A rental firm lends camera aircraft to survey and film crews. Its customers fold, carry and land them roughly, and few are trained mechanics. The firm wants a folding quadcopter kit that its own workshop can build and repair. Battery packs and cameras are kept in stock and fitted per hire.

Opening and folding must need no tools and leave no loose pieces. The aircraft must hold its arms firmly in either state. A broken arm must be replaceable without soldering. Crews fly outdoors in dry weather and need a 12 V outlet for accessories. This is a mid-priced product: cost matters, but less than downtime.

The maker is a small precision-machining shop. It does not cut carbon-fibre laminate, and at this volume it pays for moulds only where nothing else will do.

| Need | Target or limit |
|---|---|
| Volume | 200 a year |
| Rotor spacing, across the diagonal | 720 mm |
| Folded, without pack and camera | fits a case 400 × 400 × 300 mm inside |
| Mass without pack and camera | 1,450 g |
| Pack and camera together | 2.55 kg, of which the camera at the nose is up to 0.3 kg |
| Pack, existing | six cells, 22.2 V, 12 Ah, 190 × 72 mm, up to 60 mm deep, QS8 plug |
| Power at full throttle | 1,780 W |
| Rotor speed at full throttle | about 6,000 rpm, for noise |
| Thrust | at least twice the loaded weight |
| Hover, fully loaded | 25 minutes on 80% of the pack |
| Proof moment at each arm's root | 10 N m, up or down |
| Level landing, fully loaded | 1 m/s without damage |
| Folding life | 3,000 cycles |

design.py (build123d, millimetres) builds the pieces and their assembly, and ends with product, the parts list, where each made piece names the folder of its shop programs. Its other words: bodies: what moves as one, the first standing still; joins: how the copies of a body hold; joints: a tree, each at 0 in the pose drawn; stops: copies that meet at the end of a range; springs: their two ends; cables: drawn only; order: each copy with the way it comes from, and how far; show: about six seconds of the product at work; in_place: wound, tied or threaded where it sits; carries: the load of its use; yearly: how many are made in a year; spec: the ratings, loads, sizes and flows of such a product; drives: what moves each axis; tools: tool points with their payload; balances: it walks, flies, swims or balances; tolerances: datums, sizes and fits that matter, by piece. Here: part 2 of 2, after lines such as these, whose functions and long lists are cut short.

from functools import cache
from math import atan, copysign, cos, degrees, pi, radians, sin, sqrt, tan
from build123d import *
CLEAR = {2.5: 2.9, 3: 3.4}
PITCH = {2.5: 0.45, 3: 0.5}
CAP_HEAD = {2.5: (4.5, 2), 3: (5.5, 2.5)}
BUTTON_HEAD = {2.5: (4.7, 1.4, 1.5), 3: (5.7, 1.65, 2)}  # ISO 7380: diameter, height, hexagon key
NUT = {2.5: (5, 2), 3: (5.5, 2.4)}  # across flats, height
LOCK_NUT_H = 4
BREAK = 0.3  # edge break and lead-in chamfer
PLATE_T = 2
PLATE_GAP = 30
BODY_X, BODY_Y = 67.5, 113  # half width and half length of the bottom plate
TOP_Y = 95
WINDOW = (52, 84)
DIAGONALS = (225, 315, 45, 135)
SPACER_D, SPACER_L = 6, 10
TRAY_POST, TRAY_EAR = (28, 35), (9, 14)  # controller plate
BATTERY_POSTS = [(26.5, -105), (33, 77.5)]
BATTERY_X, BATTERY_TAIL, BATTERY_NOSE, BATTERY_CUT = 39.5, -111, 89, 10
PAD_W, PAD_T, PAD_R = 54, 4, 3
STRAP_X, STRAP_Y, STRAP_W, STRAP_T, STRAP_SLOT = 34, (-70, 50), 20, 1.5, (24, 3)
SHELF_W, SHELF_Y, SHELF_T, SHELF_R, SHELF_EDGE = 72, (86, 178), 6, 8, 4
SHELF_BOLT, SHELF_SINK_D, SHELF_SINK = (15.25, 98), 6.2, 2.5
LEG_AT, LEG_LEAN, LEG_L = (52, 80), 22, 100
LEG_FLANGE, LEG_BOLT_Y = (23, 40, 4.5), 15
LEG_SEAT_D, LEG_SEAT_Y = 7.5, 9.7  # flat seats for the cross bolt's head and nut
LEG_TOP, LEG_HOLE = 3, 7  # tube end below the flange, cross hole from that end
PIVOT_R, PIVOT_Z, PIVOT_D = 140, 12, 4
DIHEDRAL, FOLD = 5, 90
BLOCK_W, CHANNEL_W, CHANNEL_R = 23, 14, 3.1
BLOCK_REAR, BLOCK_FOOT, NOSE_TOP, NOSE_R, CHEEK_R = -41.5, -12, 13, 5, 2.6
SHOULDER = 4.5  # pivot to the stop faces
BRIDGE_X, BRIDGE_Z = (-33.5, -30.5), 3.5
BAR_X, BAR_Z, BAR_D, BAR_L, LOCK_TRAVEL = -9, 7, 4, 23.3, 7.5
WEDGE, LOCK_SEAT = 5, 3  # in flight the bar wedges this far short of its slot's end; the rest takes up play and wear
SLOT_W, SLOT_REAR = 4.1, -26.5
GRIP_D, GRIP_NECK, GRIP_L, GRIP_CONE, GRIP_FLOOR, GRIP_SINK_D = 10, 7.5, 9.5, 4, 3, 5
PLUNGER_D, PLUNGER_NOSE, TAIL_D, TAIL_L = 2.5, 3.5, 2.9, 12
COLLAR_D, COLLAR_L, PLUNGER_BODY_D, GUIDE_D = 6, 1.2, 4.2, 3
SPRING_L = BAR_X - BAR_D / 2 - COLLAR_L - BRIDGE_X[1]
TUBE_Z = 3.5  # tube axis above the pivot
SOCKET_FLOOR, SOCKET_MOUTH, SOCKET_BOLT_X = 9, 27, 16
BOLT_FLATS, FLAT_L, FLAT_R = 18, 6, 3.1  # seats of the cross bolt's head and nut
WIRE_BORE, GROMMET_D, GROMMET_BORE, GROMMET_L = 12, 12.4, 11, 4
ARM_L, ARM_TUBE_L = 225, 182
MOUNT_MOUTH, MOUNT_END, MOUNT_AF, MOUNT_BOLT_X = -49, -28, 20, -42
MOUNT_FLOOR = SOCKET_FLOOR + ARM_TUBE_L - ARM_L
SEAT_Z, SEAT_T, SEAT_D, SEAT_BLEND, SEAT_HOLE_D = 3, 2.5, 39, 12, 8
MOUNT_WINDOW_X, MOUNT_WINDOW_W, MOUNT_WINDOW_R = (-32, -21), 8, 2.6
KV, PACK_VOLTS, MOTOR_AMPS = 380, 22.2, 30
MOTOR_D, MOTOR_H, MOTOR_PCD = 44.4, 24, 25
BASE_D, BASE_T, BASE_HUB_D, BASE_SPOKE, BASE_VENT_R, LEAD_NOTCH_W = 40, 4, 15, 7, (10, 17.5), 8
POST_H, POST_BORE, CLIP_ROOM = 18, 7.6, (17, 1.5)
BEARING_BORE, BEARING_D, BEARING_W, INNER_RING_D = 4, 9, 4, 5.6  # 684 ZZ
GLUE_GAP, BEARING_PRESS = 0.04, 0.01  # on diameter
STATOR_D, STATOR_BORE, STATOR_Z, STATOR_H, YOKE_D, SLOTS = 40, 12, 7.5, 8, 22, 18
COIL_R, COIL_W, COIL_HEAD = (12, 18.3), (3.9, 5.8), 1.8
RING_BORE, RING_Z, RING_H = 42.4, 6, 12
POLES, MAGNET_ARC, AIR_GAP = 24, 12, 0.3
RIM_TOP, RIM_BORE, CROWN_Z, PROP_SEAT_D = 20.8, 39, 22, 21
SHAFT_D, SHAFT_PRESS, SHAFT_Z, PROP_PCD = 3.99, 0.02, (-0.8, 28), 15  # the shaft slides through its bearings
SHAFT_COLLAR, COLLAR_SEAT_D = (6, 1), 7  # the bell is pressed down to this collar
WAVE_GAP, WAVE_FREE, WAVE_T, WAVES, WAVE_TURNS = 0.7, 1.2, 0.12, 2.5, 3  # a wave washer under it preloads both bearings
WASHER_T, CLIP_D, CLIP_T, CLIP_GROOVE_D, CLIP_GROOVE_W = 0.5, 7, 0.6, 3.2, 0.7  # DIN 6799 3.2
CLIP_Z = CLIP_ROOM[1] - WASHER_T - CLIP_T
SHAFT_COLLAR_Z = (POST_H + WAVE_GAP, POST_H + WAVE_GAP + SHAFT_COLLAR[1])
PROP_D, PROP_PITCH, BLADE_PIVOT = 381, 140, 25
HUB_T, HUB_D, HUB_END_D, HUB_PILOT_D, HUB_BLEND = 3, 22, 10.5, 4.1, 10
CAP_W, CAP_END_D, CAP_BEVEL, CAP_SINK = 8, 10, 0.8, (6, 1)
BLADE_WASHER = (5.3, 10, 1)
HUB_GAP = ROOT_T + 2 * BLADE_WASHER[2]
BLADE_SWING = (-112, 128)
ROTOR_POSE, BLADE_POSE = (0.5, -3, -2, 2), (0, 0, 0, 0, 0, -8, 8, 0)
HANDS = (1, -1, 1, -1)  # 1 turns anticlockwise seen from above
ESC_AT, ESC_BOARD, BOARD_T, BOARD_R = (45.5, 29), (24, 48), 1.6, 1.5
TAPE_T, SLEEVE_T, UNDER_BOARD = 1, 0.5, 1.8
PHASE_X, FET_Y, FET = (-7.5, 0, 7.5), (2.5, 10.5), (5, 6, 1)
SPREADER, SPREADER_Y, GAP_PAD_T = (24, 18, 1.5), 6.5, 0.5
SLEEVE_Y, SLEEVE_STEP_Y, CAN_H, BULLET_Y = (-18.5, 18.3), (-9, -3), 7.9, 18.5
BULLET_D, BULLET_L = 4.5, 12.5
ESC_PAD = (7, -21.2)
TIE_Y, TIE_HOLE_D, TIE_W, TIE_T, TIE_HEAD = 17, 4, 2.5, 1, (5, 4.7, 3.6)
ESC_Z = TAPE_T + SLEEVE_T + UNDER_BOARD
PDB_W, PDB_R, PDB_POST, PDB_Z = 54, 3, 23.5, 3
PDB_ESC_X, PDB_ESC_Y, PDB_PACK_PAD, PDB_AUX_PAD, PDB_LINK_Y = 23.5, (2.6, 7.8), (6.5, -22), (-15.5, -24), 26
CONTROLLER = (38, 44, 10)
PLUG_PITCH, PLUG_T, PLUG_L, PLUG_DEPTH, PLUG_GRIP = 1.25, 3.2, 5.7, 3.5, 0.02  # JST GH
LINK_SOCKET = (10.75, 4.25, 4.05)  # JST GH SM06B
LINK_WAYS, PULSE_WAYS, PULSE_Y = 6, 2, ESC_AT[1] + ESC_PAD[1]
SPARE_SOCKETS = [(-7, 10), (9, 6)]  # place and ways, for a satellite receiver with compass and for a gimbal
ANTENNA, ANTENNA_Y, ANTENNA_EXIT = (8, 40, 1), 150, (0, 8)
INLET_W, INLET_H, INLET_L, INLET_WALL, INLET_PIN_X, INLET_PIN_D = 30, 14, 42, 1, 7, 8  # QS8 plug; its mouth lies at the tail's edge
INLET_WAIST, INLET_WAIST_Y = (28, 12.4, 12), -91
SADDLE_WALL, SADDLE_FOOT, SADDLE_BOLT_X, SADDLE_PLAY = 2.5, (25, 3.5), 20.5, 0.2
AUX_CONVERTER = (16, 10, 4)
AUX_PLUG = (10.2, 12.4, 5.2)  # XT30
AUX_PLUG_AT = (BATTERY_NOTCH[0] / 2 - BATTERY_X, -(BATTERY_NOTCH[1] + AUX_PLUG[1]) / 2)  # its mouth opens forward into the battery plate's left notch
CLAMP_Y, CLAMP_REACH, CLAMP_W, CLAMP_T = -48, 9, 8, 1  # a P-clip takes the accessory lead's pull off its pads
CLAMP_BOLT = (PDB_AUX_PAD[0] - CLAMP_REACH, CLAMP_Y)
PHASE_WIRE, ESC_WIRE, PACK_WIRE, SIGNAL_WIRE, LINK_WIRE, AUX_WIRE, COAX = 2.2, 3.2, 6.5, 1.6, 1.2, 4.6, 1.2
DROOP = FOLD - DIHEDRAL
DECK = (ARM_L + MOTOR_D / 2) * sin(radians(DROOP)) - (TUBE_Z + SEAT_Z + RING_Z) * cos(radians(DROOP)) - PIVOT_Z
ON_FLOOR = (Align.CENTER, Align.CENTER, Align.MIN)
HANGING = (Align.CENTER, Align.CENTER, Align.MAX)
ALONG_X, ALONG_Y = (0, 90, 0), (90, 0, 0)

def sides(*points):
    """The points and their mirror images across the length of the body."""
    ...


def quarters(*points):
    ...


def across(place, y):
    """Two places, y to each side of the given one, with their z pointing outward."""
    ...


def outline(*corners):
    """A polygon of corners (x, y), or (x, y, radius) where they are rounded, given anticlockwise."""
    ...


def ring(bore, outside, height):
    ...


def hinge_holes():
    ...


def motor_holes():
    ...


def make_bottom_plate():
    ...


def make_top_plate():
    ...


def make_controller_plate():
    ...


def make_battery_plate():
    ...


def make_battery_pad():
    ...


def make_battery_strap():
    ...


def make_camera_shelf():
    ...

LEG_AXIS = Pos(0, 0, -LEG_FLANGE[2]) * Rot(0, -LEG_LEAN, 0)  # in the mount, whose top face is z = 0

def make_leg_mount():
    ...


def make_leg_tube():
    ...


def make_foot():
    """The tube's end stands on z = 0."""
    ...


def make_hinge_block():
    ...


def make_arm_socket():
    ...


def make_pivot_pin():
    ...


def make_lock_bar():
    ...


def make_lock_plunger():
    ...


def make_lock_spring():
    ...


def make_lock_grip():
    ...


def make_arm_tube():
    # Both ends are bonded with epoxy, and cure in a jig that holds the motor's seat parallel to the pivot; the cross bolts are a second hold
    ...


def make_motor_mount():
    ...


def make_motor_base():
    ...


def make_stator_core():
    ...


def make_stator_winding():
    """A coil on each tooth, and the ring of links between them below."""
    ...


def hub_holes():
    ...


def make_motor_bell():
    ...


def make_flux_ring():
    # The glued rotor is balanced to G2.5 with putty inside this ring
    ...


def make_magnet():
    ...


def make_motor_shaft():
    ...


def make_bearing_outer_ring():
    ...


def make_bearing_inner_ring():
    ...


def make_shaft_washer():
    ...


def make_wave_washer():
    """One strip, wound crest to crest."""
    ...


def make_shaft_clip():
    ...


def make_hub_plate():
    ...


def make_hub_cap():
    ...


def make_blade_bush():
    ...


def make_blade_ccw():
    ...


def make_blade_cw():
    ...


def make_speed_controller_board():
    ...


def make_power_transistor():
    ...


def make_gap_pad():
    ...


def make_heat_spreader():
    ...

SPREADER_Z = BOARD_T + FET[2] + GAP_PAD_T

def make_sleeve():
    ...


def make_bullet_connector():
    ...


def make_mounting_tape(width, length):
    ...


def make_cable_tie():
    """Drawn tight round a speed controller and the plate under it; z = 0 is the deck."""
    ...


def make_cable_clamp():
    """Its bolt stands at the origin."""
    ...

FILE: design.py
def make_distribution_board():
    with BuildPart() as board:
        with BuildSketch():
            RectangleRounded(PDB_W, PDB_W, PDB_R)
            with Locations(*quarters((PDB_POST, PDB_POST))):
                Circle(CLEAR[3] / 2, mode=Mode.SUBTRACT)
        extrude(amount=BOARD_T)
    return board.part


def make_plug(ways, under=0):
    """It goes in along -z; z = 0 is the socket's mouth. The rib keys it."""
    with BuildPart() as plug:
        with Locations((0, 0, -PLUG_DEPTH)):
            Box(PLUG_PITCH * (ways + 1) - under, PLUG_T - under, PLUG_L, align=ON_FLOOR)
            with Locations((0, PLUG_T / 2, 0)):
                Box(PLUG_PITCH, PLUG_PITCH, PLUG_L, align=ON_FLOOR)
    return plug.part


def make_link_socket():
    opening = make_plug(LINK_WAYS, PLUG_GRIP)
    with BuildPart() as socket:
        Box(*LINK_SOCKET, align=HANGING)
        add(opening, mode=Mode.SUBTRACT)
    return socket.part


def controller_sockets():
    """The link's socket in the front face, then a throttle socket toward each speed controller."""
    x, y, z = (size / 2 for size in CONTROLLER)
    spots = [(0, y, 180)] + [(copysign(x, a), copysign(PULSE_Y, b), copysign(90, a)) for a, b in ESC_SPOTS]
    return [Pos(a, b, z) * Rot(0, 0, turn) * Rot(*ALONG_Y) for a, b, turn in spots]


def make_flight_controller():
    link, *throttles = controller_sockets()
    openings = [link * make_plug(LINK_WAYS, PLUG_GRIP), *(at * make_plug(PULSE_WAYS, PLUG_GRIP) for at in throttles),
                *(Pos(x, -CONTROLLER[1] / 2, CONTROLLER[2] / 2) * Rot(*ALONG_Y) * make_plug(ways, PLUG_GRIP) for x, ways in SPARE_SOCKETS)]
    with BuildPart() as case:
        with BuildSketch():
            RectangleRounded(*CONTROLLER[:2], 3)
        extrude(amount=CONTROLLER[2])
        chamfer(case.edges().group_by(Axis.Z)[-1], 1)
        add(openings, mode=Mode.SUBTRACT)
    return case.part


def make_antenna():
    with BuildPart() as antenna:
        Box(*ANTENNA, align=ON_FLOOR)
    return antenna.part


def make_battery_inlet():
    """It lies on z = 0 with its mouth at y = 0, facing aft: the shroud with both pins, the waist, and the cover over the solder cups."""
    (width, height, length), level = INLET_WAIST, Plane((0, 0, INLET_H / 2), (-1, 0, 0), (0, 1, 0))
    shroud = BODY_Y + INLET_WAIST_Y - length / 2
    with BuildPart() as inlet:
        for start, end, size in ((0, shroud, (INLET_W, INLET_H)), (shroud, shroud + length, (width, height)), (shroud + length, INLET_L, (INLET_W, INLET_H))):
            with BuildSketch(level.offset(start)):
                RectangleRounded(*size, 3)
            extrude(amount=end - start)
        with BuildSketch(level):
            RectangleRounded(INLET_W - 2 * INLET_WALL, INLET_H - 2 * INLET_WALL, 3 - INLET_WALL)
        extrude(amount=shroud - 2, mode=Mode.SUBTRACT)
        with BuildSketch(level.offset(2)):
            with Locations(*sides((INLET_PIN_X, 0))):
                Circle(INLET_PIN_D / 2)
        extrude(amount=shroud - 4)
    return inlet.part


def make_inlet_saddle():
    """It holds the inlet down by its waist; the shroud and the cover take the push and pull of plugging."""
    (width, height, length), (reach, foot) = INLET_WAIST, SADDLE_FOOT
    inner, top = width / 2 + SADDLE_PLAY, (INLET_H + height) / 2
    right = [(inner, top, 2.5), (inner, 0), (reach, 0), (reach, foot), (inner + SADDLE_WALL, foot, 0.5), (inner + SADDLE_WALL, top + SADDLE_WALL, 2.5 + SADDLE_WALL)]
    with BuildPart() as saddle:
        extrude(Plane.XZ * outline(*right, *[(-x, z, *r) for x, z, *r in reversed(right)]), length / 2 - SADDLE_PLAY, both=True)
        with Locations(*sides((SADDLE_BOLT_X, 0))):
            Hole(CLEAR[3] / 2)
    return saddle.part


def make_accessory_converter():
    with BuildPart() as converter:
        Box(*AUX_CONVERTER, align=ON_FLOOR)
    return converter.part


def make_accessory_socket():
    with BuildPart() as socket:
        Box(*AUX_PLUG, align=ON_FLOOR)
        with Locations((0, AUX_PLUG[1] / 2, AUX_PLUG[2] / 2)):
            Box(AUX_PLUG[0] - 2, AUX_PLUG[1], AUX_PLUG[2] - 2, mode=Mode.SUBTRACT)
    return socket.part


# ---------------------------------------------------------------- fasteners

@cache
def make_cap_screw(d, length):
    head, key = CAP_HEAD[d]
    with BuildPart() as screw:
        revolve(Plane.XZ * outline((0, -length), (d / 2 - BREAK, -length), (d / 2, BREAK - length), (d / 2, 0), (head / 2, 0), (head / 2, 0.9 * d),
                                   (head / 2 - 0.1 * d, d), (0, d)), Axis.Z)
        with BuildSketch(Plane.XY.offset(d)):
            RegularPolygon(key / 2, 6, major_radius=False)
        extrude(amount=-0.55 * d, mode=Mode.SUBTRACT)
    return screw.part


@cache
def make_button_screw(d, length):
    head, height, key = BUTTON_HEAD[d]
    with BuildPart() as screw:
        with BuildSketch(Plane.XZ):
            with BuildLine():
                Polyline((0.4 * d, height), (0, height), (0, -length), (d / 2 - BREAK, -length), (d / 2, BREAK - length), (d / 2, 0), (head / 2, 0), (head / 2, 0.15 * height))
                RadiusArc((0.4 * d, height), (head / 2, 0.15 * height), d)
            make_face()
        revolve(axis=Axis.Z)
        with BuildSketch(Plane.XY.offset(height)):
            RegularPolygon(key / 2, 6, major_radius=False)
        extrude(amount=-1, mode=Mode.SUBTRACT)
    return screw.part


@cache
def make_nut(d, nylon_insert=False):
    flats, height = NUT[d]
    with BuildPart() as nut:
        with BuildSketch():
            RegularPolygon(flats / 2, 6, major_radius=False)
        extrude(amount=height)
        if nylon_insert:
            with Locations((0, 0, height)):
                Cone(flats / 2 - 0.15, flats / 2 - 0.55, LOCK_NUT_H - height, align=ON_FLOOR)
        Hole(d / 2)
    return nut.part


def make_spacer():
    return ring(3, SPACER_D, SPACER_L)


def make_board_spacer():
    return ring(3.2, SPACER_D, PDB_Z)


def make_lead_grommet():
    return ring(GROMMET_BORE, GROMMET_D, GROMMET_L)


def make_blade_washer():
    return ring(*BLADE_WASHER)


# ---------------------------------------------------------------- places

OVER = Rot(180, 0, 0)
FOUR = range(4)
ON_DECK, UNDER_DECK = Pos(0, 0, DECK), Pos(0, 0, DECK - PLATE_T)
TRAY_TOP, BATTERY_UNDER = SPACER_L + PLATE_T, -2 * PLATE_T - SPACER_L
HINGES = [Rot(0, 0, angle) * Pos(PIVOT_R, 0, DECK + PIVOT_Z) for angle in DIAGONALS]
BARS = [hinge * Pos(BAR_X, 0, BAR_Z) for hinge in HINGES]
ARMS = [hinge * Rot(0, DROOP, 0) for hinge in HINGES]
MOUNTS = [arm * Pos(ARM_L, 0, TUBE_Z) for arm in ARMS]
MOTORS = [mount * Pos(0, 0, SEAT_Z) for mount in MOUNTS]
ROTORS = [motor * Rot(0, 0, 90 + angle) for motor, angle in zip(MOTORS, ROTOR_POSE)]
HUBS = [rotor * Pos(0, 0, MOTOR_H) for rotor in ROTORS]
PIVOTS = [hub * Rot(0, 0, angle) * Pos(BLADE_PIVOT, 0, HUB_T) for hub in HUBS for angle in (0, 180)]
BLADES = [pivot * Pos(0, 0, HUB_GAP / 2) * Rot(0, 0, angle) for pivot, angle in zip(PIVOTS, BLADE_POSE)]
LEG_MOUNTS = [UNDER_DECK * Pos(x, y, 0) * Rot(0, 0, 180 * (x < 0)) for x, y in quarters(LEG_AT)]
LEGS = [mount * LEG_AXIS * Pos(0, 0, -LEG_TOP) for mount in LEG_MOUNTS]
ESC_SPOTS = [(ESC_AT[0] * sqrt(2) * cos(radians(angle)), ESC_AT[1] * sqrt(2) * sin(radians(angle))) for angle in DIAGONALS]
ESCS = [ON_DECK * Pos(x, y, ESC_Z) * Rot(0, 0, 180 * (y < 0)) for x, y in ESC_SPOTS]
CONTROLLER_AT = ON_DECK * Pos(0, 0, TRAY_TOP + TAPE_T)
LINK_PLUG, *PULSE_PLUGS = (CONTROLLER_AT * at for at in controller_sockets())
BOARD_PLUG = ON_DECK * Pos(0, PDB_LINK_Y, PDB_Z + BOARD_T + LINK_SOCKET[1] / 2) * Rot(0, 0, 180) * Rot(*ALONG_Y)
BEARING_Z = (CLIP_ROOM[1], POST_H - BEARING_W)
CCW, CW = [i for i in FOUR if HANDS[i] > 0], [i for i in FOUR if HANDS[i] < 0]


def on_deck(points, z, turn=Rot(0, 0, 0)):
    return [ON_DECK * Pos(x, y, z) * turn for x, y in points]


if __name__ == "__main__":
    block, socket, pin, wave_washer, strap = make_hinge_block(), make_arm_socket(), make_pivot_pin(), make_wave_washer(), make_battery_strap()
    bar, plunger, spring, grip, grommet = make_lock_bar(), make_lock_plunger(), make_lock_spring(), make_lock_grip(), make_lead_grommet()
    arm_tube, mount, leg_mount, leg_tube, foot = make_arm_tube(), make_motor_mount(), make_leg_mount(), make_leg_tube(), make_foot()
    base, core, winding, bell, flux_ring, magnet = make_motor_base(), make_stator_core(), make_stator_winding(), make_motor_bell(), make_flux_ring(), make_magnet()
    shaft, outer_ring, inner_ring, washer, clip = make_motor_shaft(), make_bearing_outer_ring(), make_bearing_inner_ring(), make_shaft_washer(), make_shaft_clip()
    hub_plate, hub_cap, bush, blade_washer = make_hub_plate(), make_hub_cap(), make_blade_bush(), make_blade_washer()
    esc, fet, gap_pad, spreader = make_speed_controller_board(), make_power_transistor(), make_gap_pad(), make_heat_spreader()
    sleeve, bullet, tie, tape = make_sleeve(), make_bullet_connector(), make_cable_tie(), make_mounting_tape(20, 30)
    spacer, board_spacer, lock_nut = make_spacer(), make_board_spacer(), make_nut(3, nylon_insert=True)
    tray_posts, battery_posts, board_posts = quarters(TRAY_POST), sides(*BATTERY_POSTS), quarters((PDB_POST, PDB_POST))

    assembly = Compound(children=[
        UNDER_DECK * make_bottom_plate(),  # Bottom plate-1
        ON_DECK * Pos(0, 0, PLATE_GAP) * make_top_plate(),  # Top plate-1
        ON_DECK * Pos(0, 0, SPACER_L) * make_controller_plate(),  # Controller plate-1
        ON_DECK * Pos(0, 0, BATTERY_UNDER) * make_battery_plate(),  # Battery plate-1
        *[at * spacer for at in on_deck(tray_posts, 0) + on_deck(battery_posts, -PLATE_T - SPACER_L)],  # Spacer
        *[at * make_cap_screw(3, 6) for at in on_deck(tray_posts, -PLATE_T, OVER) + on_deck(battery_posts, 0)],  # Tray screw, thread lock
        *[at * make_cap_screw(3, 6) for at in on_deck(tray_posts, TRAY_TOP)],  # Tray screw, thread lock
        *[at * make_button_screw(3, 6) for at in on_deck(battery_posts, BATTERY_UNDER, OVER)],  # Battery plate screw, thread lock
        ON_DECK * Pos(0, sum(STRAP_Y) / 2, BATTERY_UNDER - PAD_T) * make_battery_pad(),  # Battery pad-1
        *[ON_DECK * Pos(0, y, BATTERY_UNDER) * strap for y in STRAP_Y],  # Battery strap
        ON_DECK * make_camera_shelf(),  # Camera shelf-1
        *[at * make_cap_screw(3, 12) for at in on_deck(sides(SHELF_BOLT), SHELF_T - SHELF_SINK)],  # Shelf bolt
        *[at * lock_nut for at in on_deck(sides(SHELF_BOLT), -PLATE_T, OVER)],  # Shelf nut

        *[at * leg_mount for at in LEG_MOUNTS],  # Leg mount
        *[at * leg_tube for at in LEGS],  # Leg tube
        *[at * Pos(0, 0, -LEG_L) * foot for at in LEGS],  # Foot
        *[across(at * Pos(0, 0, -LEG_HOLE), LEG_SEAT_Y)[0] * make_cap_screw(3, 25) for at in LEGS],  # Leg bolt
        *[across(at * Pos(0, 0, -LEG_HOLE), LEG_SEAT_Y)[1] * lock_nut for at in LEGS],  # Leg nut
        *[at * Pos(0, y, PLATE_T) * make_cap_screw(3, 12) for at in LEG_MOUNTS for y in (-LEG_BOLT_Y, LEG_BOLT_Y)],  # Flange bolt
        *[at * Pos(0, y, -LEG_FLANGE[2]) * OVER * lock_nut for at in LEG_MOUNTS for y in (-LEG_BOLT_Y, LEG_BOLT_Y)],  # Flange nut

        *[at * block for at in HINGES],  # Hinge block
        *[at * make_cap_screw(2.5, 8) for at in on_deck(hinge_holes(), -PLATE_T, OVER) + on_deck(hinge_holes(), PLATE_GAP + PLATE_T)],  # Hinge screw, thread lock
        *[at * Rot(*ALONG_Y) * pin for at in HINGES],  # Pivot pin
        *[at * make_button_screw(2.5, 4) for hinge in HINGES for at in across(hinge, BLOCK_W / 2)],  # Pivot screw, thread lock
        *[at * Rot(*ALONG_Y) * bar for at in BARS],  # Lock bar
        *[at * Pos(-BAR_D / 2, 0, 0) * Rot(0, -90, 0) * plunger for at in BARS],  # Lock plunger
        *[at * Pos(-BAR_D / 2 - COLLAR_L, 0, 0) * Rot(0, -90, 0) * spring for at in BARS],  # Lock spring
        *[at * grip for place in BARS for at in across(place, BAR_L / 2)],  # Lock grip
        *[at * make_cap_screw(2.5, 8) for place in BARS for at in across(place, BAR_L / 2 + GRIP_FLOOR)],  # Grip screw, thread lock

        *[at * socket for at in ARMS],  # Arm socket
        *[at * Pos(SOCKET_FLOOR, 0, TUBE_Z) * arm_tube for at in ARMS],  # Arm tube
        *[at * Pos(SOCKET_BOLT_X, 0, TUBE_Z + BOLT_FLATS / 2) * make_cap_screw(2.5, 22) for at in ARMS],  # Socket bolt, thread lock
        *[at * Pos(SOCKET_BOLT_X, 0, TUBE_Z - BOLT_FLATS / 2) * OVER * make_nut(2.5) for at in ARMS],  # Socket nut
        *[at * mount for at in MOUNTS],  # Motor mount
        *[across(at * Pos(MOUNT_BOLT_X, 0, 0), MOUNT_AF / 2)[hand < 0] * make_cap_screw(3, 25) for at, hand in zip(MOUNTS, HANDS)],  # Mount bolt
        *[across(at * Pos(MOUNT_BOLT_X, 0, 0), MOUNT_AF / 2)[hand > 0] * lock_nut for at, hand in zip(MOUNTS, HANDS)],  # Mount nut
        *[at * Pos(x, 0, TUBE_Z) * Rot(*ALONG_X) * grommet for at in ARMS for x in (SOCKET_FLOOR - GROMMET_L, ARM_L + MOUNT_FLOOR)],  # Lead grommet
        *[at * Pos(x, y, -SEAT_T) * OVER * make_cap_screw(3, 6) for at in MOTORS for x, y in motor_holes()],  # Motor screw, thread lock

        *[at * base for at in MOTORS],  # Motor base
        *[at * Pos(0, 0, STATOR_Z) * core for at in MOTORS],  # Stator core
        *[at * Pos(0, 0, STATOR_Z) * winding for at in MOTORS],  # Stator winding
        *[at * Pos(0, 0, z) * outer_ring for at in MOTORS for z in BEARING_Z],  # Bearing outer ring
        *[at * Pos(0, 0, z) * inner_ring for at in ROTORS for z in BEARING_Z],  # Bearing inner ring
        *[at * bell for at in ROTORS],  # Motor bell
        *[at * Pos(0, 0, RING_Z) * flux_ring for at in ROTORS],  # Flux ring
        *[at * Rot(0, 0, k * 360 / POLES) * Pos(0, 0, STATOR_Z) * magnet for at in ROTORS for k in range(POLES)],  # Magnet
        *[at * shaft for at in ROTORS],  # Motor shaft
        *[at * Pos(0, 0, POST_H) * wave_washer for at in ROTORS],  # Wave washer
        *[at * Pos(0, 0, CLIP_ROOM[1] - WASHER_T) * washer for at in ROTORS],  # Shaft washer
        *[at * Pos(0, 0, CLIP_Z) * clip for at in ROTORS],  # Shaft clip

        *[HUBS[i] * hub_plate for i in CCW],  # Black hub plate
        *[HUBS[i] * hub_plate for i in CW],  # Red hub plate
        *[HUBS[i] * Pos(0, 0, HUB_T + HUB_GAP) * hub_cap for i in CCW],  # Black hub cap
        *[HUBS[i] * Pos(0, 0, HUB_T + HUB_GAP) * hub_cap for i in CW],  # Red hub cap
        *[at * Pos(x, y, HUB_T) * make_cap_screw(2.5, 8) for at in HUBS for x, y in hub_holes()],  # Hub screw, thread lock
        *[BLADES[2 * i + k] * make_blade_ccw() for i in CCW for k in (0, 1)],  # Propeller blade CCW
        *[BLADES[2 * i + k] * make_blade_cw() for i in CW for k in (0, 1)],  # Propeller blade CW
        *[at * bush for at in PIVOTS],  # Blade bush
        *[at * Pos(0, 0, z) * blade_washer for at in PIVOTS for z in (0, HUB_GAP - BLADE_WASHER[2])],  # Blade washer
        *[at * Pos(0, 0, HUB_GAP + HUB_T - CAP_SINK[1]) * make_cap_screw(3, 18) for at in PIVOTS],  # Blade bolt
        *[at * Pos(0, 0, -HUB_T) * OVER * Rot(0, 0, 30) * lock_nut for at in PIVOTS],  # Blade nut

        *[at * esc for at in ESCS],  # Speed controller board
        *[at * Pos(x, y, BOARD_T) * fet for at in ESCS for x in PHASE_X for y in FET_Y],  # Power transistor
        *[at * Pos(x, BULLET_Y, BOARD_T) * bullet for at in ESCS for x in PHASE_X],  # Bullet connector
        *[at * Pos(0, SPREADER_Y, SPREADER_Z - GAP_PAD_T) * gap_pad for at in ESCS],  # Thermal pad
        *[at * Pos(0, SPREADER_Y, SPREADER_Z) * spreader for at in ESCS],  # Heat spreader
        *[at * sleeve for at in ESCS],  # Shrink sleeve
        *[at * Pos(0, 0, -ESC_Z) * tape for at in ESCS],  # Foam tape
        *[at * Pos(0, TIE_Y, -ESC_Z) * tie for at in ESCS],  # Cable tie
        ON_DECK * Pos(0, 0, PDB_Z) * make_distribution_board(),  # Distribution board-1
        *[at * board_spacer for at in on_deck(board_posts, 0)],  # Board spacer
        *[at * make_cap_screw(3, 10) for at in on_deck(board_posts, -PLATE_T, OVER)],  # Board bolt, thread lock
        *[at * make_nut(3) for at in on_deck(board_posts, PDB_Z + BOARD_T)],  # Board nut
        CONTROLLER_AT * Pos(0, 0, -TAPE_T) * tape,  # Foam tape-5
        CONTROLLER_AT * make_flight_controller(),  # Flight controller-1
        BOARD_PLUG * make_link_socket(),  # Link socket-1
        ON_DECK * Pos(0, 0, PDB_Z + BOARD_T) * make_accessory_converter(),  # Accessory converter-1
        *[at * make_plug(LINK_WAYS) for at in (LINK_PLUG, BOARD_PLUG)],  # Link plug
        ON_DECK * Pos(0, ANTENNA_Y, SHELF_T) * make_antenna(),  # Antenna-1
        *[at * make_plug(PULSE_WAYS) for at in PULSE_PLUGS],  # Throttle plug
        ON_DECK * Pos(0, -BODY_Y, 0) * make_battery_inlet(),  # Battery inlet-1
        ON_DECK * Pos(0, INLET_WAIST_Y, 0) * make_inlet_saddle(),  # Inlet saddle-1
        *[at * make_cap_screw(3, 12) for at in on_deck(sides((SADDLE_BOLT_X, INLET_WAIST_Y)), SADDLE_FOOT[1])],  # Saddle bolt
        *[at * lock_nut for at in on_deck(sides((SADDLE_BOLT_X, INLET_WAIST_Y)), -PLATE_T, OVER)],  # Saddle nut
        ON_DECK * Pos(*CLAMP_BOLT, 0) * make_cable_clamp(),  # Cable clamp-1
        ON_DECK * Pos(*CLAMP_BOLT, 2 * CLAMP_T) * make_cap_screw(3, 10),  # Clamp bolt-1
        ON_DECK * Pos(*CLAMP_BOLT, -PLATE_T) * OVER * lock_nut,  # Clamp nut-1
        ON_DECK * Pos(*AUX_PLUG_AT, -PLATE_T - SPACER_L) * make_accessory_socket(),  # Accessory socket-1
    ])


# ---------------------------------------------------------------- product

UP, DOWN = (0, 0, 1), (0, 0, -1)
OUT, IN, LEFT, RIGHT = (1, 0, 0), (-1, 0, 0), (0, 1, 0), (0, -1, 0)


def point(place, x=0, y=0, z=0):
    return (place * Pos(x, y, z)).position


def way(place, direction):
    return point(place, *direction) - place.position


def copies(name, i=0, count=1):
    """The copies of a piece that belong to corner i, where each corner has that many."""
    return [f"{name}-{i * count + k + 1}" for k in range(count)]


def one(name, i):
    return f"{name}-{i + 1}"


def hub_piece(name, i):
    return one(f"{'Black' if HANDS[i] > 0 else 'Red'} hub {name}", i // 2)


def blade_copy(n):
    return one("Propeller blade CCW" if HANDS[n // 2] > 0 else "Propeller blade CW", n // 4 * 2 + n % 2)


def made(folder, material, finish, **more):
    return {"folder": folder, "material": material, "finish": finish, **more}


def bought(name, material, finish, grams, **more):
    return {"bought": name, "material": material, "finish": finish, "grams": grams, **more}


def screw(name, finish="blackened steel"):
    return {"bought": name, "finish": finish}


def thread(d, start, end):
    return {"male": False, "d": d, "pitch": PITCH[d], "from": start, "to": end}


def cable(d, finish, *corners):
    """A lead over corners (body, point), each taken with a radius of a little over three diameters."""
    (first, start), (last, end) = corners[0], corners[-1]
    through = [[first, start, (corners[1][1] - start).normalized()]]
    for (before, a), (body, b), (_, c) in zip(corners, corners[1:], corners[2:]):
        into, onward = (b - a).normalized(), (c - b).normalized()
        reach = 3.1 * d * tan(radians(into.get_angle(onward)) / 2)
        through += [[before, b - into * reach, into], [body, b + onward * reach, onward]]
    return {"d": d, "finish": finish, "through": through + [[last, end, (end - corners[-2][1]).normalized()]]}


def on_frame(place, *points):
    return [("frame", point(place, *p)) for p in points]

def phase_wire(i, lane):
    """From its bullet into the hinge's channel, over the pivot pin, clear of both cross bolts and up to the winding.
    It is cut to length with the arm folded, and what comes slack when the arm is raised hangs in the channel, below the lock."""
    pitch, z, hump = PHASE_WIRE + 0.1, BOARD_T + BULLET_D / 2, PIVOT_D / 2 + 3.2
    y, end, seat = -lane * pitch, BULLET_Y + BULLET_L, TUBE_Z + SEAT_Z + 0.65 * PHASE_WIRE
    past_bolt, over_bolt = (copysign(1.5 * pitch, y + 0.1), hump if lane else hump - 1.4 * PHASE_WIRE), TUBE_Z + 1.6 * PHASE_WIRE
    in_arm = [(-hump, y, hump), (SHOULDER + 1.5, y, hump), (SOCKET_BOLT_X - 3, *past_bolt), (SOCKET_MOUTH, *past_bolt),
              (ARM_L + MOUNT_MOUTH - 20, y, over_bolt), (ARM_L + MOUNT_END - 2, y, over_bolt), (ARM_L + MOUNT_WINDOW_X[1] - 2, y, seat),
              (ARM_L - COIL_R[1], y, seat), (ARM_L - sum(COIL_R) / 2, y, TUBE_Z + SEAT_Z + STATOR_Z - COIL_HEAD)]
    return cable(PHASE_WIRE, "black rubber", *on_frame(ESCS[i], (PHASE_X[lane + 1], end, z), (PHASE_X[lane + 1], end + 8.6 + HANDS[i] * y, z)),
                 *on_frame(HINGES[i], (BLOCK_REAR - 2, y, -PHASE_WIRE), (SLOT_REAR, y, -PHASE_WIRE)),
                 *[(f"arm {i + 1}", point(ARMS[i], *p)) for p in in_arm])


def esc_leads(i):
    """Plus, minus and the pulse lead of one speed controller."""
    side, end = (1 if v > 0 else -1 for v in ESC_SPOTS[i])
    z, (x, y), lane = PDB_Z + BOARD_T + ESC_WIRE / 2, (ESC_AT[0], PULSE_Y), PDB_ESC_Y[0]
    inner, outer = ("red rubber", "black rubber")[::HANDS[i]]
    high = TRAY_TOP + TAPE_T + CONTROLLER[2] / 2

    def run(*points):
        return on_frame(ON_DECK, *[(side * a, end * b, c) for a, b, c in points])

    return [cable(ESC_WIRE, inner, *run((PDB_ESC_X, PDB_ESC_Y[1], z), (x - ESC_PAD[0], y, z))),
            cable(ESC_WIRE, outer, *run((PDB_ESC_X, lane, z), (x + ESC_PAD[0] - (y - lane), lane, z), (x + ESC_PAD[0], y, z))),
            cable(SIGNAL_WIRE, "white rubber", *run((CONTROLLER[0] / 2 + PLUG_L - PLUG_DEPTH, y, high), (x, y, high), (x, y, ESC_Z + BOARD_T)))]


def pack_lead(side, finish):
    cover, middle, pad, (x, y) = INLET_L - BODY_Y, INLET_H / 2, PDB_Z + BOARD_T + PACK_WIRE / 2, PDB_PACK_PAD
    return cable(PACK_WIRE, finish, *on_frame(ON_DECK, (side * INLET_PIN_X, cover, middle), (side * INLET_PIN_X, cover + 6, middle),
                                              (side * x, (cover + y) / 2, INLET_H), (side * x, y - 8, pad), (side * x, y, pad)))


def link_lead():
    low, high, turn, tail = PDB_Z + BOARD_T + LINK_SOCKET[1] / 2, TRAY_TOP + TAPE_T + CONTROLLER[2] / 2, PDB_LINK_Y + 12, PLUG_L - PLUG_DEPTH
    return cable(LINK_WIRE, "red rubber", *on_frame(ON_DECK, (0, PDB_LINK_Y + tail, low), (0, turn, low), (0, turn, high), (0, CONTROLLER[1] / 2 + tail, high)))


def antenna_lead():
    """It arches in the window, and leaves between the plates at the nose, where no plate shields the antenna."""
    (x, y), top, high, low = ANTENNA_EXIT, TRAY_TOP + TAPE_T + CONTROLLER[2], PLATE_GAP + PLATE_T, SHELF_T + COAX / 2 + 0.1
    side = CONTROLLER[0] / 2 + 3
    return cable(COAX, "black rubber", *on_frame(ON_DECK, (x, y, top), (x, y, top + 5), (side / 2, y + 4, high + 2), (side, y + 10, top + 5), (side, WINDOW[1] / 2, top),
                                                 (0, SHELF_Y[0], 2 * low), (0, BODY_Y, low), (0, ANTENNA_Y - ANTENNA[1] / 2, low)))


def accessory_lead():
    """It loops round the tail, and runs forward under the bottom plate, over the rear strap, to its socket."""
    (x, y), (plug_x, plug_y), pad, low = PDB_AUX_PAD, AUX_PLUG_AT, PDB_Z + BOARD_T + AUX_WIRE / 2, AUX_PLUG[2] / 2 - PLATE_T - SPACER_L
    clamped, high, outside = AUX_WIRE / 2 + CLAMP_T, PLATE_GAP - 8, (-BATTERY_X - 6, -BODY_Y - 13)
    over_strap = [(plug_x, STRAP_Y[0] + end * STRAP_W, -PLATE_T - SPACER_L / 2) for end in (-1, 1)]
    return cable(AUX_WIRE, "light grey rubber", *on_frame(ON_DECK, (x, y, pad), (x, y - 6, pad), (x, CLAMP_Y + 6, clamped), (x, CLAMP_Y - 9, clamped), (x - 7, -TOP_Y + 13, high),
                                                          (*outside, high), (*outside, low), *over_strap, (plug_x, plug_y - AUX_PLUG[1], low), (plug_x, plug_y - AUX_PLUG[1] / 2, low)))


def put(names, place=ON_DECK, direction=UP, travel=30, **more):
    return {"put": [names] if isinstance(names, str) else names, "from": way(place, direction), "travel": travel, **more}


def motor_steps(i):
    at, n = MOTORS[i], i + 1
    (low, high), (low_inner, high_inner) = (copies(name, i, 2) for name in ("Bearing outer ring", "Bearing inner ring"))
    rotor = [{"put": [one("Motor bell", i)]}, put(one("Motor shaft", i), at, DOWN), put(one("Flux ring", i), at, DOWN), put(copies("Magnet", i, POLES), at, DOWN),
             put(one("Wave washer", i), at, DOWN)]
    return [{"put": [one("Motor base", i)]}, put([low, low_inner], at, DOWN), put([high, high_inner], at), put([one("Stator core", i), one("Stator winding", i)], at),
            {"group": f"rotor {n}", "steps": rotor}, put(f"@rotor {n}", at), put(one("Shaft washer", i), at, DOWN),
            {"put": [one("Shaft clip", i)], "path": [way(ROTORS[i], IN) * (SHAFT_D + 0.2), way(at, DOWN) * 10]}]


def pair(names, place):
    return [put(name, place, direction) for name, direction in zip(names, (LEFT, RIGHT))]


def hinge_steps(i):
    hinge, n = HINGES[i], i + 1
    return [{"put": [one("Hinge block", i)]},
            {"group": f"plunger {n}", "steps": [{"put": [one("Lock plunger", i)]}, put(one("Lock spring", i), hinge, IN)]}, put(f"@plunger {n}", hinge, OUT, 45),
            put(one("Lock bar", i), hinge, LEFT, aside={one("Lock plunger", i): way(hinge, IN) * (PLUNGER_NOSE + 0.2)}),
            *pair(copies("Lock grip", i, 2), hinge), *pair(copies("Grip screw, thread lock", i, 2), hinge)]


def arm_steps(i):
    """The motor comes first, so that its leads and their bullets pass through the open tube before the cross bolts go in."""
    arm, n = ARMS[i], i + 1
    (head, tail), (socket_grommet, mount_grommet) = (LEFT, RIGHT)[::HANDS[i]], copies("Lead grommet", i, 2)
    return [{"put": [one("Motor mount", i)]}, put(mount_grommet, arm, IN),
            {"group": f"motor {n}", "steps": motor_steps(i)}, put(f"@motor {n}", arm), put(copies("Motor screw, thread lock", i, 4), arm, DOWN),
            put(one("Arm tube", i), arm, IN), {"group": f"socket {n}", "steps": [{"put": [one("Arm socket", i)]}, put(socket_grommet, arm, OUT)]}, put(f"@socket {n}", arm, IN),
            put(one("Mount bolt", i), arm, head), put(one("Mount nut", i), arm, tail), put(one("Socket bolt, thread lock", i), arm), put(one("Socket nut", i), arm, DOWN, 10)]


def corner_steps(i):
    """The bare block is screwed to the plate before it takes the arm's weight. An arm also comes off at its pivot pin."""
    hinge, n = HINGES[i], i + 1
    return [{"group": f"hinge {n}", "steps": hinge_steps(i)}, put(f"@hinge {n}"), put(copies("Hinge screw, thread lock", i, 4), direction=DOWN, travel=15),
            {"group": f"arm {n}", "steps": arm_steps(i)}, put(f"@arm {n}", hinge, OUT, 45), put(one("Pivot pin", i), hinge, LEFT), *pair(copies("Pivot screw, thread lock", i, 2), hinge)]


def leg_steps(i):
    at, n = LEGS[i], i + 1
    return [put(one("Leg mount", i), direction=DOWN), put(copies("Flange bolt", i, 2)), put(copies("Flange nut", i, 2), direction=DOWN),
            {"group": f"leg {n}", "steps": [{"put": [one("Leg tube", i)]}, put(one("Foot", i), at, DOWN)]}, put(f"@leg {n}", at, DOWN),
            put(one("Leg bolt", i), at, LEFT), put(one("Leg nut", i), at, RIGHT)]


def esc_steps(i):
    at = ESCS[i]
    unit = [{"put": [one("Speed controller board", i)]}, put(copies("Power transistor", i, 6)), put(one("Thermal pad", i)), put(one("Heat spreader", i)),
            put(one("Shrink sleeve", i), at, LEFT, 50), put(copies("Bullet connector", i, 3)), put(one("Foam tape", i), direction=DOWN)]
    return [{"group": f"speed controller {i + 1}", "steps": unit}, put(f"@speed controller {i + 1}"), {"put": [one("Cable tie", i)], "in_place": "tied"}]


def propeller_steps(i):
    at, n, washers = HUBS[i], i + 1, copies("Blade washer", i, 4)
    stack = [copies("Blade bush", i, 2), washers[::2], [blade_copy(2 * i), blade_copy(2 * i + 1)], washers[1::2], hub_piece("cap", i), copies("Blade bolt", i, 2)]
    unit = [{"put": [hub_piece("plate", i)]}, *[put(names, at) for names in stack], put(copies("Blade nut", i, 2), at, DOWN)]
    return [{"group": f"propeller {n}", "steps": unit}, put(f"@propeller {n}", at), put(copies("Hub screw, thread lock", i, 2), at)]


def corner_bodies(i):
    n = i + 1
    arm = ["Arm socket", "Arm tube", "Socket bolt, thread lock", "Socket nut", "Motor mount", "Mount bolt", "Mount nut", "Motor base", "Stator core", "Stator winding"]
    rotor = [("Motor bell", 1), ("Flux ring", 1), ("Magnet", POLES), ("Motor shaft", 1), ("Bearing inner ring", 2), ("Wave washer", 1), ("Shaft washer", 1), ("Shaft clip", 1),
             ("Hub screw, thread lock", 2), ("Blade bush", 2), ("Blade washer", 4), ("Blade bolt", 2), ("Blade nut", 2)]
    return {f"lock {n}": [one("Lock bar", i), one("Lock plunger", i), *copies("Lock grip", i, 2), *copies("Grip screw, thread lock", i, 2)],
            f"arm {n}": [*(one(name, i) for name in arm), *copies("Motor screw, thread lock", i, 4), *copies("Bearing outer ring", i, 2), *copies("Lead grommet", i, 2)],
            f"rotor {n}": [hub_piece("plate", i), hub_piece("cap", i), *(name for piece, count in rotor for name in copies(piece, i, count))],
            **{f"blade {k + 1}": [blade_copy(k)] for k in (2 * i, 2 * i + 1)}}


def corner_joins(i):
    base, shaft, flux_ring, board, pad, sleeve = (one(name, i) for name in ("Motor base", "Motor shaft", "Flux ring", "Speed controller board", "Thermal pad", "Shrink sleeve"))
    return [[one("Foot", i), one("Leg tube", i), "press"], [one("Leg tube", i), one("Leg mount", i), "glue"],
            *[[one("Arm tube", i), one(fitting, i), "glue"] for fitting in ("Arm socket", "Motor mount")],
            [one("Stator core", i), base, "glue"],
            *[[name, base, "press"] for name in copies("Bearing outer ring", i, 2)],  # a light press, with retaining compound against heat
            [shaft, one("Motor bell", i), "press"], [flux_ring, one("Motor bell", i), "glue"], *[[name, flux_ring, "glue"] for name in copies("Magnet", i, POLES)],
            [one("Shaft clip", i), shaft, "snap"], *[[name, one(seat, i), "press"] for name, seat in zip(copies("Lead grommet", i, 2), ("Arm socket", "Motor mount"))],
            *[[name, board, "solder"] for name in copies("Power transistor", i, 6) + copies("Bullet connector", i, 3)],
            *[[pad, name, "glue"] for name in copies("Power transistor", i, 6)], [one("Heat spreader", i), pad, "glue"], [sleeve, one("Heat spreader", i), "glue"],
            [one("Foam tape", i), sleeve, "glue"], [one("Foam tape", i), "Bottom plate-1", "glue"], [one("Cable tie", i), sleeve, "tie"]]


def corner_joints(i):
    n, hinge, motor = i + 1, HINGES[i], MOTORS[i]
    in_flight = {f"fold {n}": FOLD, f"lock {n}": LOCK_SEAT}
    return [{"name": f"lock {n}", "type": "slide", "on": "frame", "moves": f"lock {n}", "at": point(BARS[i]), "axis": way(hinge, IN), "range": [0, LOCK_TRAVEL]},
            {"name": f"fold {n}", "type": "hinge", "on": "frame", "moves": f"arm {n}", "at": point(hinge), "axis": way(hinge, RIGHT), "range": [0, FOLD],
             "after": {f"lock {n}": LOCK_TRAVEL}, "holds_by": [one("Lock bar", i), one("Arm socket", i)], "lifted": True},
            {"name": f"rotor {n}", "type": "hinge", "on": f"arm {n}", "moves": f"rotor {n}", "at": point(motor), "axis": way(motor, UP), "after": in_flight},
            *[{"name": f"blade {k + 1}", "type": "hinge", "on": f"rotor {n}", "moves": f"blade {k + 1}", "at": point(BLADES[k]), "axis": way(motor, UP),
               "range": [angle - BLADE_POSE[k] for angle in blade_swing(HANDS[i])], "after": in_flight,
               "holds_by": [one("Blade washer", 2 * k + 1), blade_copy(k)]} for k in (2 * i, 2 * i + 1)]]


def blade_swing(hand):
    return sorted(hand * angle for angle in BLADE_SWING)


def corner_stops(i):
    n, block = i + 1, one("Hinge block", i)
    return [{"joint": f"lock {n}", "at": 0, "between": [one("Lock bar", i), block]}, {"joint": f"lock {n}", "at": LOCK_TRAVEL, "between": [one("Lock plunger", i), block]},
            *[{"joint": f"fold {n}", "at": angle, "between": [one("Arm socket", i), block]} for angle in (0, FOLD)]]


def every(joint, value):
    return {f"{joint} {i + 1}": value for i in FOUR}


def blades_at(angle):
    return {f"blade {k + 1}": HANDS[k // 2] * angle - posed for k, posed in enumerate(BLADE_POSE)}


def gathered(per_corner):
    return [item for i in FOUR for item in per_corner(i)]


LAMINATE, ALLOY, STRONG_ALLOY, STAINLESS = ("phenolic laminate", "#2b2c2e plastic"), "aluminium 6061-T6", "aluminium 7075-T6", "stainless steel 303"
BLACK, RED = "black anodised", "#b3323f anodised"
STATOR = "wound stator 4008, 18 slots, 380 KV, for a sensorless brushless outrunner motor, 22.2 V, 30 A peak"

product = {
    "name": "Folding quadcopter drone kit",
    "yearly": 200,
    "pieces": {
        "Bottom plate": made("bottom_plate", STRONG_ALLOY, BLACK), "Top plate": made("top_plate", ALLOY, BLACK),
        "Controller plate": made("controller_plate", *LAMINATE), "Battery plate": made("battery_plate", STRONG_ALLOY, BLACK),
        "Arm tube": made("arm_tube", ALLOY, BLACK), "Leg tube": made("leg_tube", *LAMINATE),
        "Camera shelf": made("camera_shelf", "ABS", "#3a3b3d plastic"), "Inlet saddle": made("inlet_saddle", "ABS", "#3a3b3d plastic"),
        "Leg mount": made("leg_mount", "ABS", "#3a3b3d plastic"), "Foot": made("foot", "rubber EPDM", "#3a3b3d plastic"),
        "Battery pad": made("battery_pad", "foam", "dark grey plastic"),
        "Hinge block": made("hinge_block", ALLOY, BLACK), "Arm socket": made("arm_socket", ALLOY, BLACK),
        "Pivot pin": made("pivot_pin", "alloy steel 42CrMo4", "nickel"), "Lock bar": made("lock_bar", "alloy steel 42CrMo4", "nickel"),
        "Lock plunger": made("lock_plunger", STAINLESS, "stainless steel"), "Lock spring": made("lock_spring", "stainless steel 304", "stainless steel"),
        "Lock grip": made("lock_grip", ALLOY, RED), "Motor mount": made("motor_mount", ALLOY, "aluminium"),
        "Motor base": made("motor_base", ALLOY, "aluminium"), "Motor bell": made("motor_bell", ALLOY, "aluminium"),
        "Flux ring": made("flux_ring", "mild steel S235", "black paint"), "Motor shaft": made("motor_shaft", "stainless steel 420", "stainless steel"),
        "Black hub plate": made("hub_plate", ALLOY, BLACK), "Red hub plate": made("hub_plate", ALLOY, RED),
        "Black hub cap": made("hub_cap", ALLOY, BLACK), "Red hub cap": made("hub_cap", ALLOY, RED),
        "Propeller blade CCW": made("blade_ccw", "PA6-GF30", "#555658 plastic"), "Propeller blade CW": made("blade_cw", "PA6-GF30", "#555658 plastic"),
        "Blade bush": made("blade_bush", STAINLESS, "stainless steel"),
        "Speed controller board": made("speed_controller_board", "FR4", "green plastic"), "Heat spreader": made("heat_spreader", "aluminium 5052-H32", "aluminium"),
        "Distribution board": made("distribution_board", "FR4", "green plastic"),
        "Stator core": bought(STATOR, "electrical steel M270-35A", "dark grey paint", 43),
        "Stator winding": bought(STATOR, "copper", "#b5424a paint", 18),
        "Magnet": bought("arc magnet N45SH, 4.4 x 8 x 0.9", "neodymium", "nickel", 0.23),
        "Bearing outer ring": {"bought": "BEARING 684"}, "Bearing inner ring": {"bought": "BEARING 684"},
        "Shaft washer": bought("brass shim washer 4.1 x 6 x 0.5", "brass", "brass", 0.06), "Shaft clip": {"bought": "DIN6799 3.2"},
        "Wave washer": bought(f"wave spring washer 4.1 x 6 x {WAVE_T}, {WAVE_TURNS} turns of {WAVES} waves crest to crest, {WAVE_FREE} high when free, 6 N at {WAVE_GAP}",
                              "stainless spring steel 301", "stainless steel", 0.04, flexible=True),
        "Battery strap": bought("hook-and-loop strap 20 x 350, rubberised, 300 N", "pa6", "black plastic", 5, flexible=True),
        "Lead grommet": bought("silicone cable bush 12.4 x 11 x 4", "silicone", "black rubber", 0.12),
        "Blade washer": bought("plastic washer M5, 5.3 x 10 x 1, nylon", "pa66", "black plastic", 0.064),
        "Spacer": bought("aluminium round spacer M3 x 10, threaded, outside 6", "aluminium", "aluminium", 0.61, threads=[thread(3, (0, 0, 0), (0, 0, SPACER_L))]),
        "Board spacer": bought("round spacer M3 x 3, bore 3.2, outside 6, nylon", "pa6", "white plastic", 0.069),
        "Power transistor": bought("MOSFET CSD18540Q5B, 60 V 100 A, 5 x 6", "epoxy", "black plastic", 0.1),
        "Bullet connector": bought("3.5 mm gold bullet socket and plug, 40 A, sleeved", "brass", "black plastic", 1.3),
        "Thermal pad": bought("adhesive thermal pad 22 x 16 x 0.5, 3 W/mK", "acrylic", "light blue plastic", 0.4),
        "Shrink sleeve": bought("adhesive-lined heat-shrink sleeve 25 x 37", "PVC", "black plastic", 1.6, flexible=True),
        "Foam tape": bought("double-sided foam tape pad 20 x 30 x 1", "foam", "dark grey plastic", 0.4),
        "Cable tie": bought("cable tie 2.5 x 100, nylon, 80 N", "pa66", "black plastic", 0.3, flexible=True),
        "Cable clamp": bought("cable clamp (P-clip) 4.6, for M3, nylon", "pa66", "black plastic", 0.3),
        "Flight controller": bought("flight controller unit, 5 V 2 W, with gyros, accelerometers, barometer, radio receiver and ports for GNSS, compass and gimbal", "ABS", "grey plastic", 30),
        "Antenna": bought("adhesive dipole antenna, 2.4 GHz, with coaxial lead", "FR4", "black plastic", 0.6),
        "Link socket": bought("6-way socket, JST GH SM06B", "PBT-GF30", "white plastic", 0.2),
        "Link plug": bought("6-way plug, JST GH", "PBT-GF30", "white plastic", 0.15), "Throttle plug": bought("2-way plug, JST GH", "PBT-GF30", "white plastic", 0.06),
        "Battery inlet": bought("QS8 anti-spark plug with terminal cover, 110 A lasting, 180 A peak", "PA6", "black plastic", 22),
        "Accessory converter": bought("step-down power module 16 x 10 x 4, up to 36 V in, 12 V 4 A out", "epoxy", "black plastic", 2),
        "Accessory socket": bought("XT30 socket, 15 A", "PA6", "black plastic", 1),
        "Hinge screw, thread lock": screw("ISO4762 M2.5x8"), "Grip screw, thread lock": screw("ISO4762 M2.5x8"),
        "Hub screw, thread lock": screw("ISO4762 M2.5x8", "stainless steel"),
        "Pivot screw, thread lock": screw("ISO7380 M2.5x4", "stainless steel"), "Battery plate screw, thread lock": screw("ISO7380 M3x6"),
        "Socket bolt, thread lock": screw("ISO4762 M2.5x22"), "Socket nut": screw("ISO4032 M2.5"),
        "Tray screw, thread lock": screw("ISO4762 M3x6"), "Motor screw, thread lock": screw("ISO4762 M3x6"),
        **{name: screw("ISO4762 M3x12") for name in ("Flange bolt", "Shelf bolt", "Saddle bolt")}, **{name: screw("ISO4762 M3x10") for name in ("Board bolt, thread lock", "Clamp bolt")},
        "Blade bolt": screw("ISO4762 M3x18", "stainless steel"), "Leg bolt": screw("ISO4762 M3x25"), "Mount bolt": screw("ISO4762 M3x25"),
        **{name: screw("ISO10511 M3", "zinc steel") for name in ("Flange nut", "Shelf nut", "Saddle nut", "Clamp nut", "Leg nut", "Mount nut", "Blade nut")},
        "Board nut": screw("ISO4032 M3", "zinc steel"),
    },
    "bodies": {"frame": [], **{name: body for i in FOUR for name, body in corner_bodies(i).items()}},
    "joins": [*gathered(corner_joins), ["Foam tape-5", "Controller plate-1", "glue"], ["Flight controller-1", "Foam tape-5", "glue"],
              ["Accessory socket-1", "Battery plate-1", "glue"], ["Battery pad-1", "Battery plate-1", "glue"], ["Antenna-1", "Camera shelf-1", "glue"],
              *[[name, "Battery plate-1", "tie"] for name in copies("Battery strap", 0, 2)],
              ["Link socket-1", "Distribution board-1", "solder"], ["Accessory converter-1", "Distribution board-1", "solder"], ["Link plug-2", "Link socket-1", "press"],
              *[[name, "Flight controller-1", "press"] for name in ["Link plug-1", *copies("Throttle plug", 0, 4)]]],  # these plugs latch
    "joints": gathered(corner_joints),
    "stops": gathered(corner_stops),
    "springs": [{"copy": one("Lock spring", i), "from": [f"lock {i + 1}", point(HINGES[i], BRIDGE_X[1] + SPRING_L, 0, BAR_Z)],
                 "to": ["frame", point(HINGES[i], BRIDGE_X[1], 0, BAR_Z)]} for i in FOUR],
    # 0.025 N m an ampere: 16 A lasting and 30 A at peak; the speed is that without load
    "drives": [{"joint": f"rotor {i + 1}", "by": [one("Stator core", i), one("Flux ring", i)], "rated": 0.4, "peak": 0.75, "speed": KV * PACK_VOLTS * 6} for i in FOUR],
    "tools": [{"on": "Battery pad-1", "at": point(ON_DECK, z=BATTERY_UNDER - PAD_T), "payload_kg": 2.55}],
    "carries": [{"on": ["Battery plate-1"], "newtons": 25}, {"on": ["Camera shelf-1"], "newtons": 3}],
    "balances": True,
    # Pack rail: a 6S 12 Ah pack (an extra), 22.2 V: 19 A in a hover at 4.17 kg, 80 A at full throttle, 124 A while all four motors speed up at their 30 A peak.
    #   QS8 inlet facing aft (180 A peak), two 8 AWG leads, distribution board of 125 A with four shunts.
    #   No fuse lies in this rail, since one that blew would drop the aircraft; each converter limits its own current.
    #   The pack's plug is the only hard disconnect, and the radio's kill switch stops the motors through the flight controller.
    #   If the radio link is lost, the controller levels the aircraft and lands it on the barometer; with a satellite receiver (an extra) it flies home.
    # Motors 1 to 4: each has a 40 A speed controller, fed by two 14 AWG leads, and three sleeved 18 AWG phase wires; sensorless, without brake or encoder.
    # 5 V rail: converter on the distribution board, 4 A; a flat six-core lead takes it, with the pack's voltage and current, to the flight controller.
    # 12 V rail: converter on the distribution board, 4 A; the grey two-core lead takes it to the accessory socket.
    # Throttle: a two-core pulse lead from the flight controller to each speed controller. Gyros, accelerometers and barometer are in the controller.
    # Radio: a coaxial lead from the receiver in the flight controller to the antenna on the camera shelf.
    "cables": [pack_lead(1, "red rubber"), pack_lead(-1, "black rubber"), link_lead(), antenna_lead(), accessory_lead(), *gathered(esc_leads),
               *[phase_wire(i, lane) for i in FOUR for lane in (-1, 0, 1)]],
    "order": [
        {"put": ["Bottom plate-1"]},
        *gathered(corner_steps),
        *gathered(leg_steps),
        # The inlet's and the speed controllers' leads are soldered to the board on the bench; these units go in one after the other
        {"group": "power board", "steps": [{"put": ["Distribution board-1"]}, put("Link socket-1"), put("Accessory converter-1"), put("Link plug-2", BOARD_PLUG, travel=8)]},
        put(copies("Board spacer", 0, 4)), put("@power board"), put(copies("Board bolt, thread lock", 0, 4), direction=DOWN), put(copies("Board nut", 0, 4)),
        put("Cable clamp-1"), put("Clamp bolt-1"), put("Clamp nut-1", direction=DOWN),
        put("Battery inlet-1"), put("Inlet saddle-1"), put(copies("Saddle bolt", 0, 2)), put(copies("Saddle nut", 0, 2), direction=DOWN),
        put(copies("Spacer", 0, 4)), put(copies("Tray screw, thread lock", 0, 4), direction=DOWN),
        *gathered(esc_steps),
        put("Controller plate-1"), put(copies("Tray screw, thread lock", 2, 4)),
        put("Camera shelf-1"), put(copies("Shelf bolt", 0, 2)), put(copies("Shelf nut", 0, 2), direction=DOWN), put("Antenna-1"),
        put(copies("Spacer", 1, 4), direction=DOWN), put(copies("Tray screw, thread lock", 1, 4)),
        {"group": "battery tray", "steps": [{"put": ["Battery plate-1"]}, put("Accessory socket-1"), put("Battery pad-1", direction=DOWN),
                                            {"put": copies("Battery strap", 0, 2), "in_place": "threaded"}]},
        put("@battery tray", direction=DOWN), put(copies("Battery plate screw, thread lock", 0, 4), direction=DOWN),
        put("Foam tape-5"), put("Flight controller-1"), put("Link plug-1", LINK_PLUG, travel=8), *[put(one("Throttle plug", i), PULSE_PLUGS[i], travel=8) for i in FOUR],
        put("Top plate-1"), put(copies("Hinge screw, thread lock", 1, 16)),
        *gathered(propeller_steps),
    ],
    "show": [{"move": every("lock", LOCK_TRAVEL), "seconds": 0.4},
             {"move": {**every("fold", FOLD), **blades_at(0)}, "seconds": 1.6},
             {"move": every("lock", LOCK_SEAT), "seconds": 0.3},
             {"move": blades_at(FOLD), "seconds": 0.6},
             {"move": blades_at(0), "seconds": 0.6},
             {"move": {f"rotor {i + 1}": 1800 * HANDS[i] for i in FOUR}, "seconds": 2.8, "steady": True}],
    "tolerances": {
        "Motor base": {"general": "ISO 2768-mK", "datums": [[BASE_D / 2 - 1, 0, 0], [(STATOR_BORE - GLUE_GAP) / 2, 0, STATOR_Z + 2]],
                       "features": [*[{"at": [0, 0, z + BEARING_W / 2], "d": BEARING_D - BEARING_PRESS, "size": [0, 0.008], "position": 0.02} for z in BEARING_Z],
                                    *[{"at": [(POST_BORE + BEARING_D) / 4, 0, z], "place": 0.05} for z in (BEARING_Z[0] + BEARING_W, BEARING_Z[1])],
                                    {"at": [(STATOR_BORE - GLUE_GAP) / 2, 0, STATOR_Z + 2], "size": "h7"}]},
        "Motor bell": {"general": "ISO 2768-mK", "features": [{"at": [0, 0, CROWN_Z], "d": SHAFT_D - SHAFT_PRESS, "size": [-0.004, 0.004]},
                                                              {"at": [(RING_BORE - GLUE_GAP) / 2, 0, RING_Z + RING_H - 1], "size": "h7", "position": 0.03}]},
        "Flux ring": {"general": "ISO 2768-mK", "features": [{"at": [0, 0, RING_H / 2], "d": RING_BORE, "size": "H8"}]},
        "Motor shaft": {"general": "ISO 2768-mK", "features": [*[{"at": [SHAFT_D / 2, 0, z], "size": [-0.005, 0]} for z in (POST_H / 2, CROWN_Z)],
                                                               *[{"at": [r, 0, z], "place": 0.05} for r, z in ((SHAFT_COLLAR[0] / 2 - 0.3, SHAFT_COLLAR_Z[0]), (CLIP_GROOVE_D / 2 + 0.2, CLIP_Z))]]},
    },
    "spec": {"grams": 1450, "volts": PACK_VOLTS, "watts": 1780, "use": "vehicle, outdoor", "rpm": 6000, "loads": [{"joint": "fold 1", "newton_metres": 10}]},
}
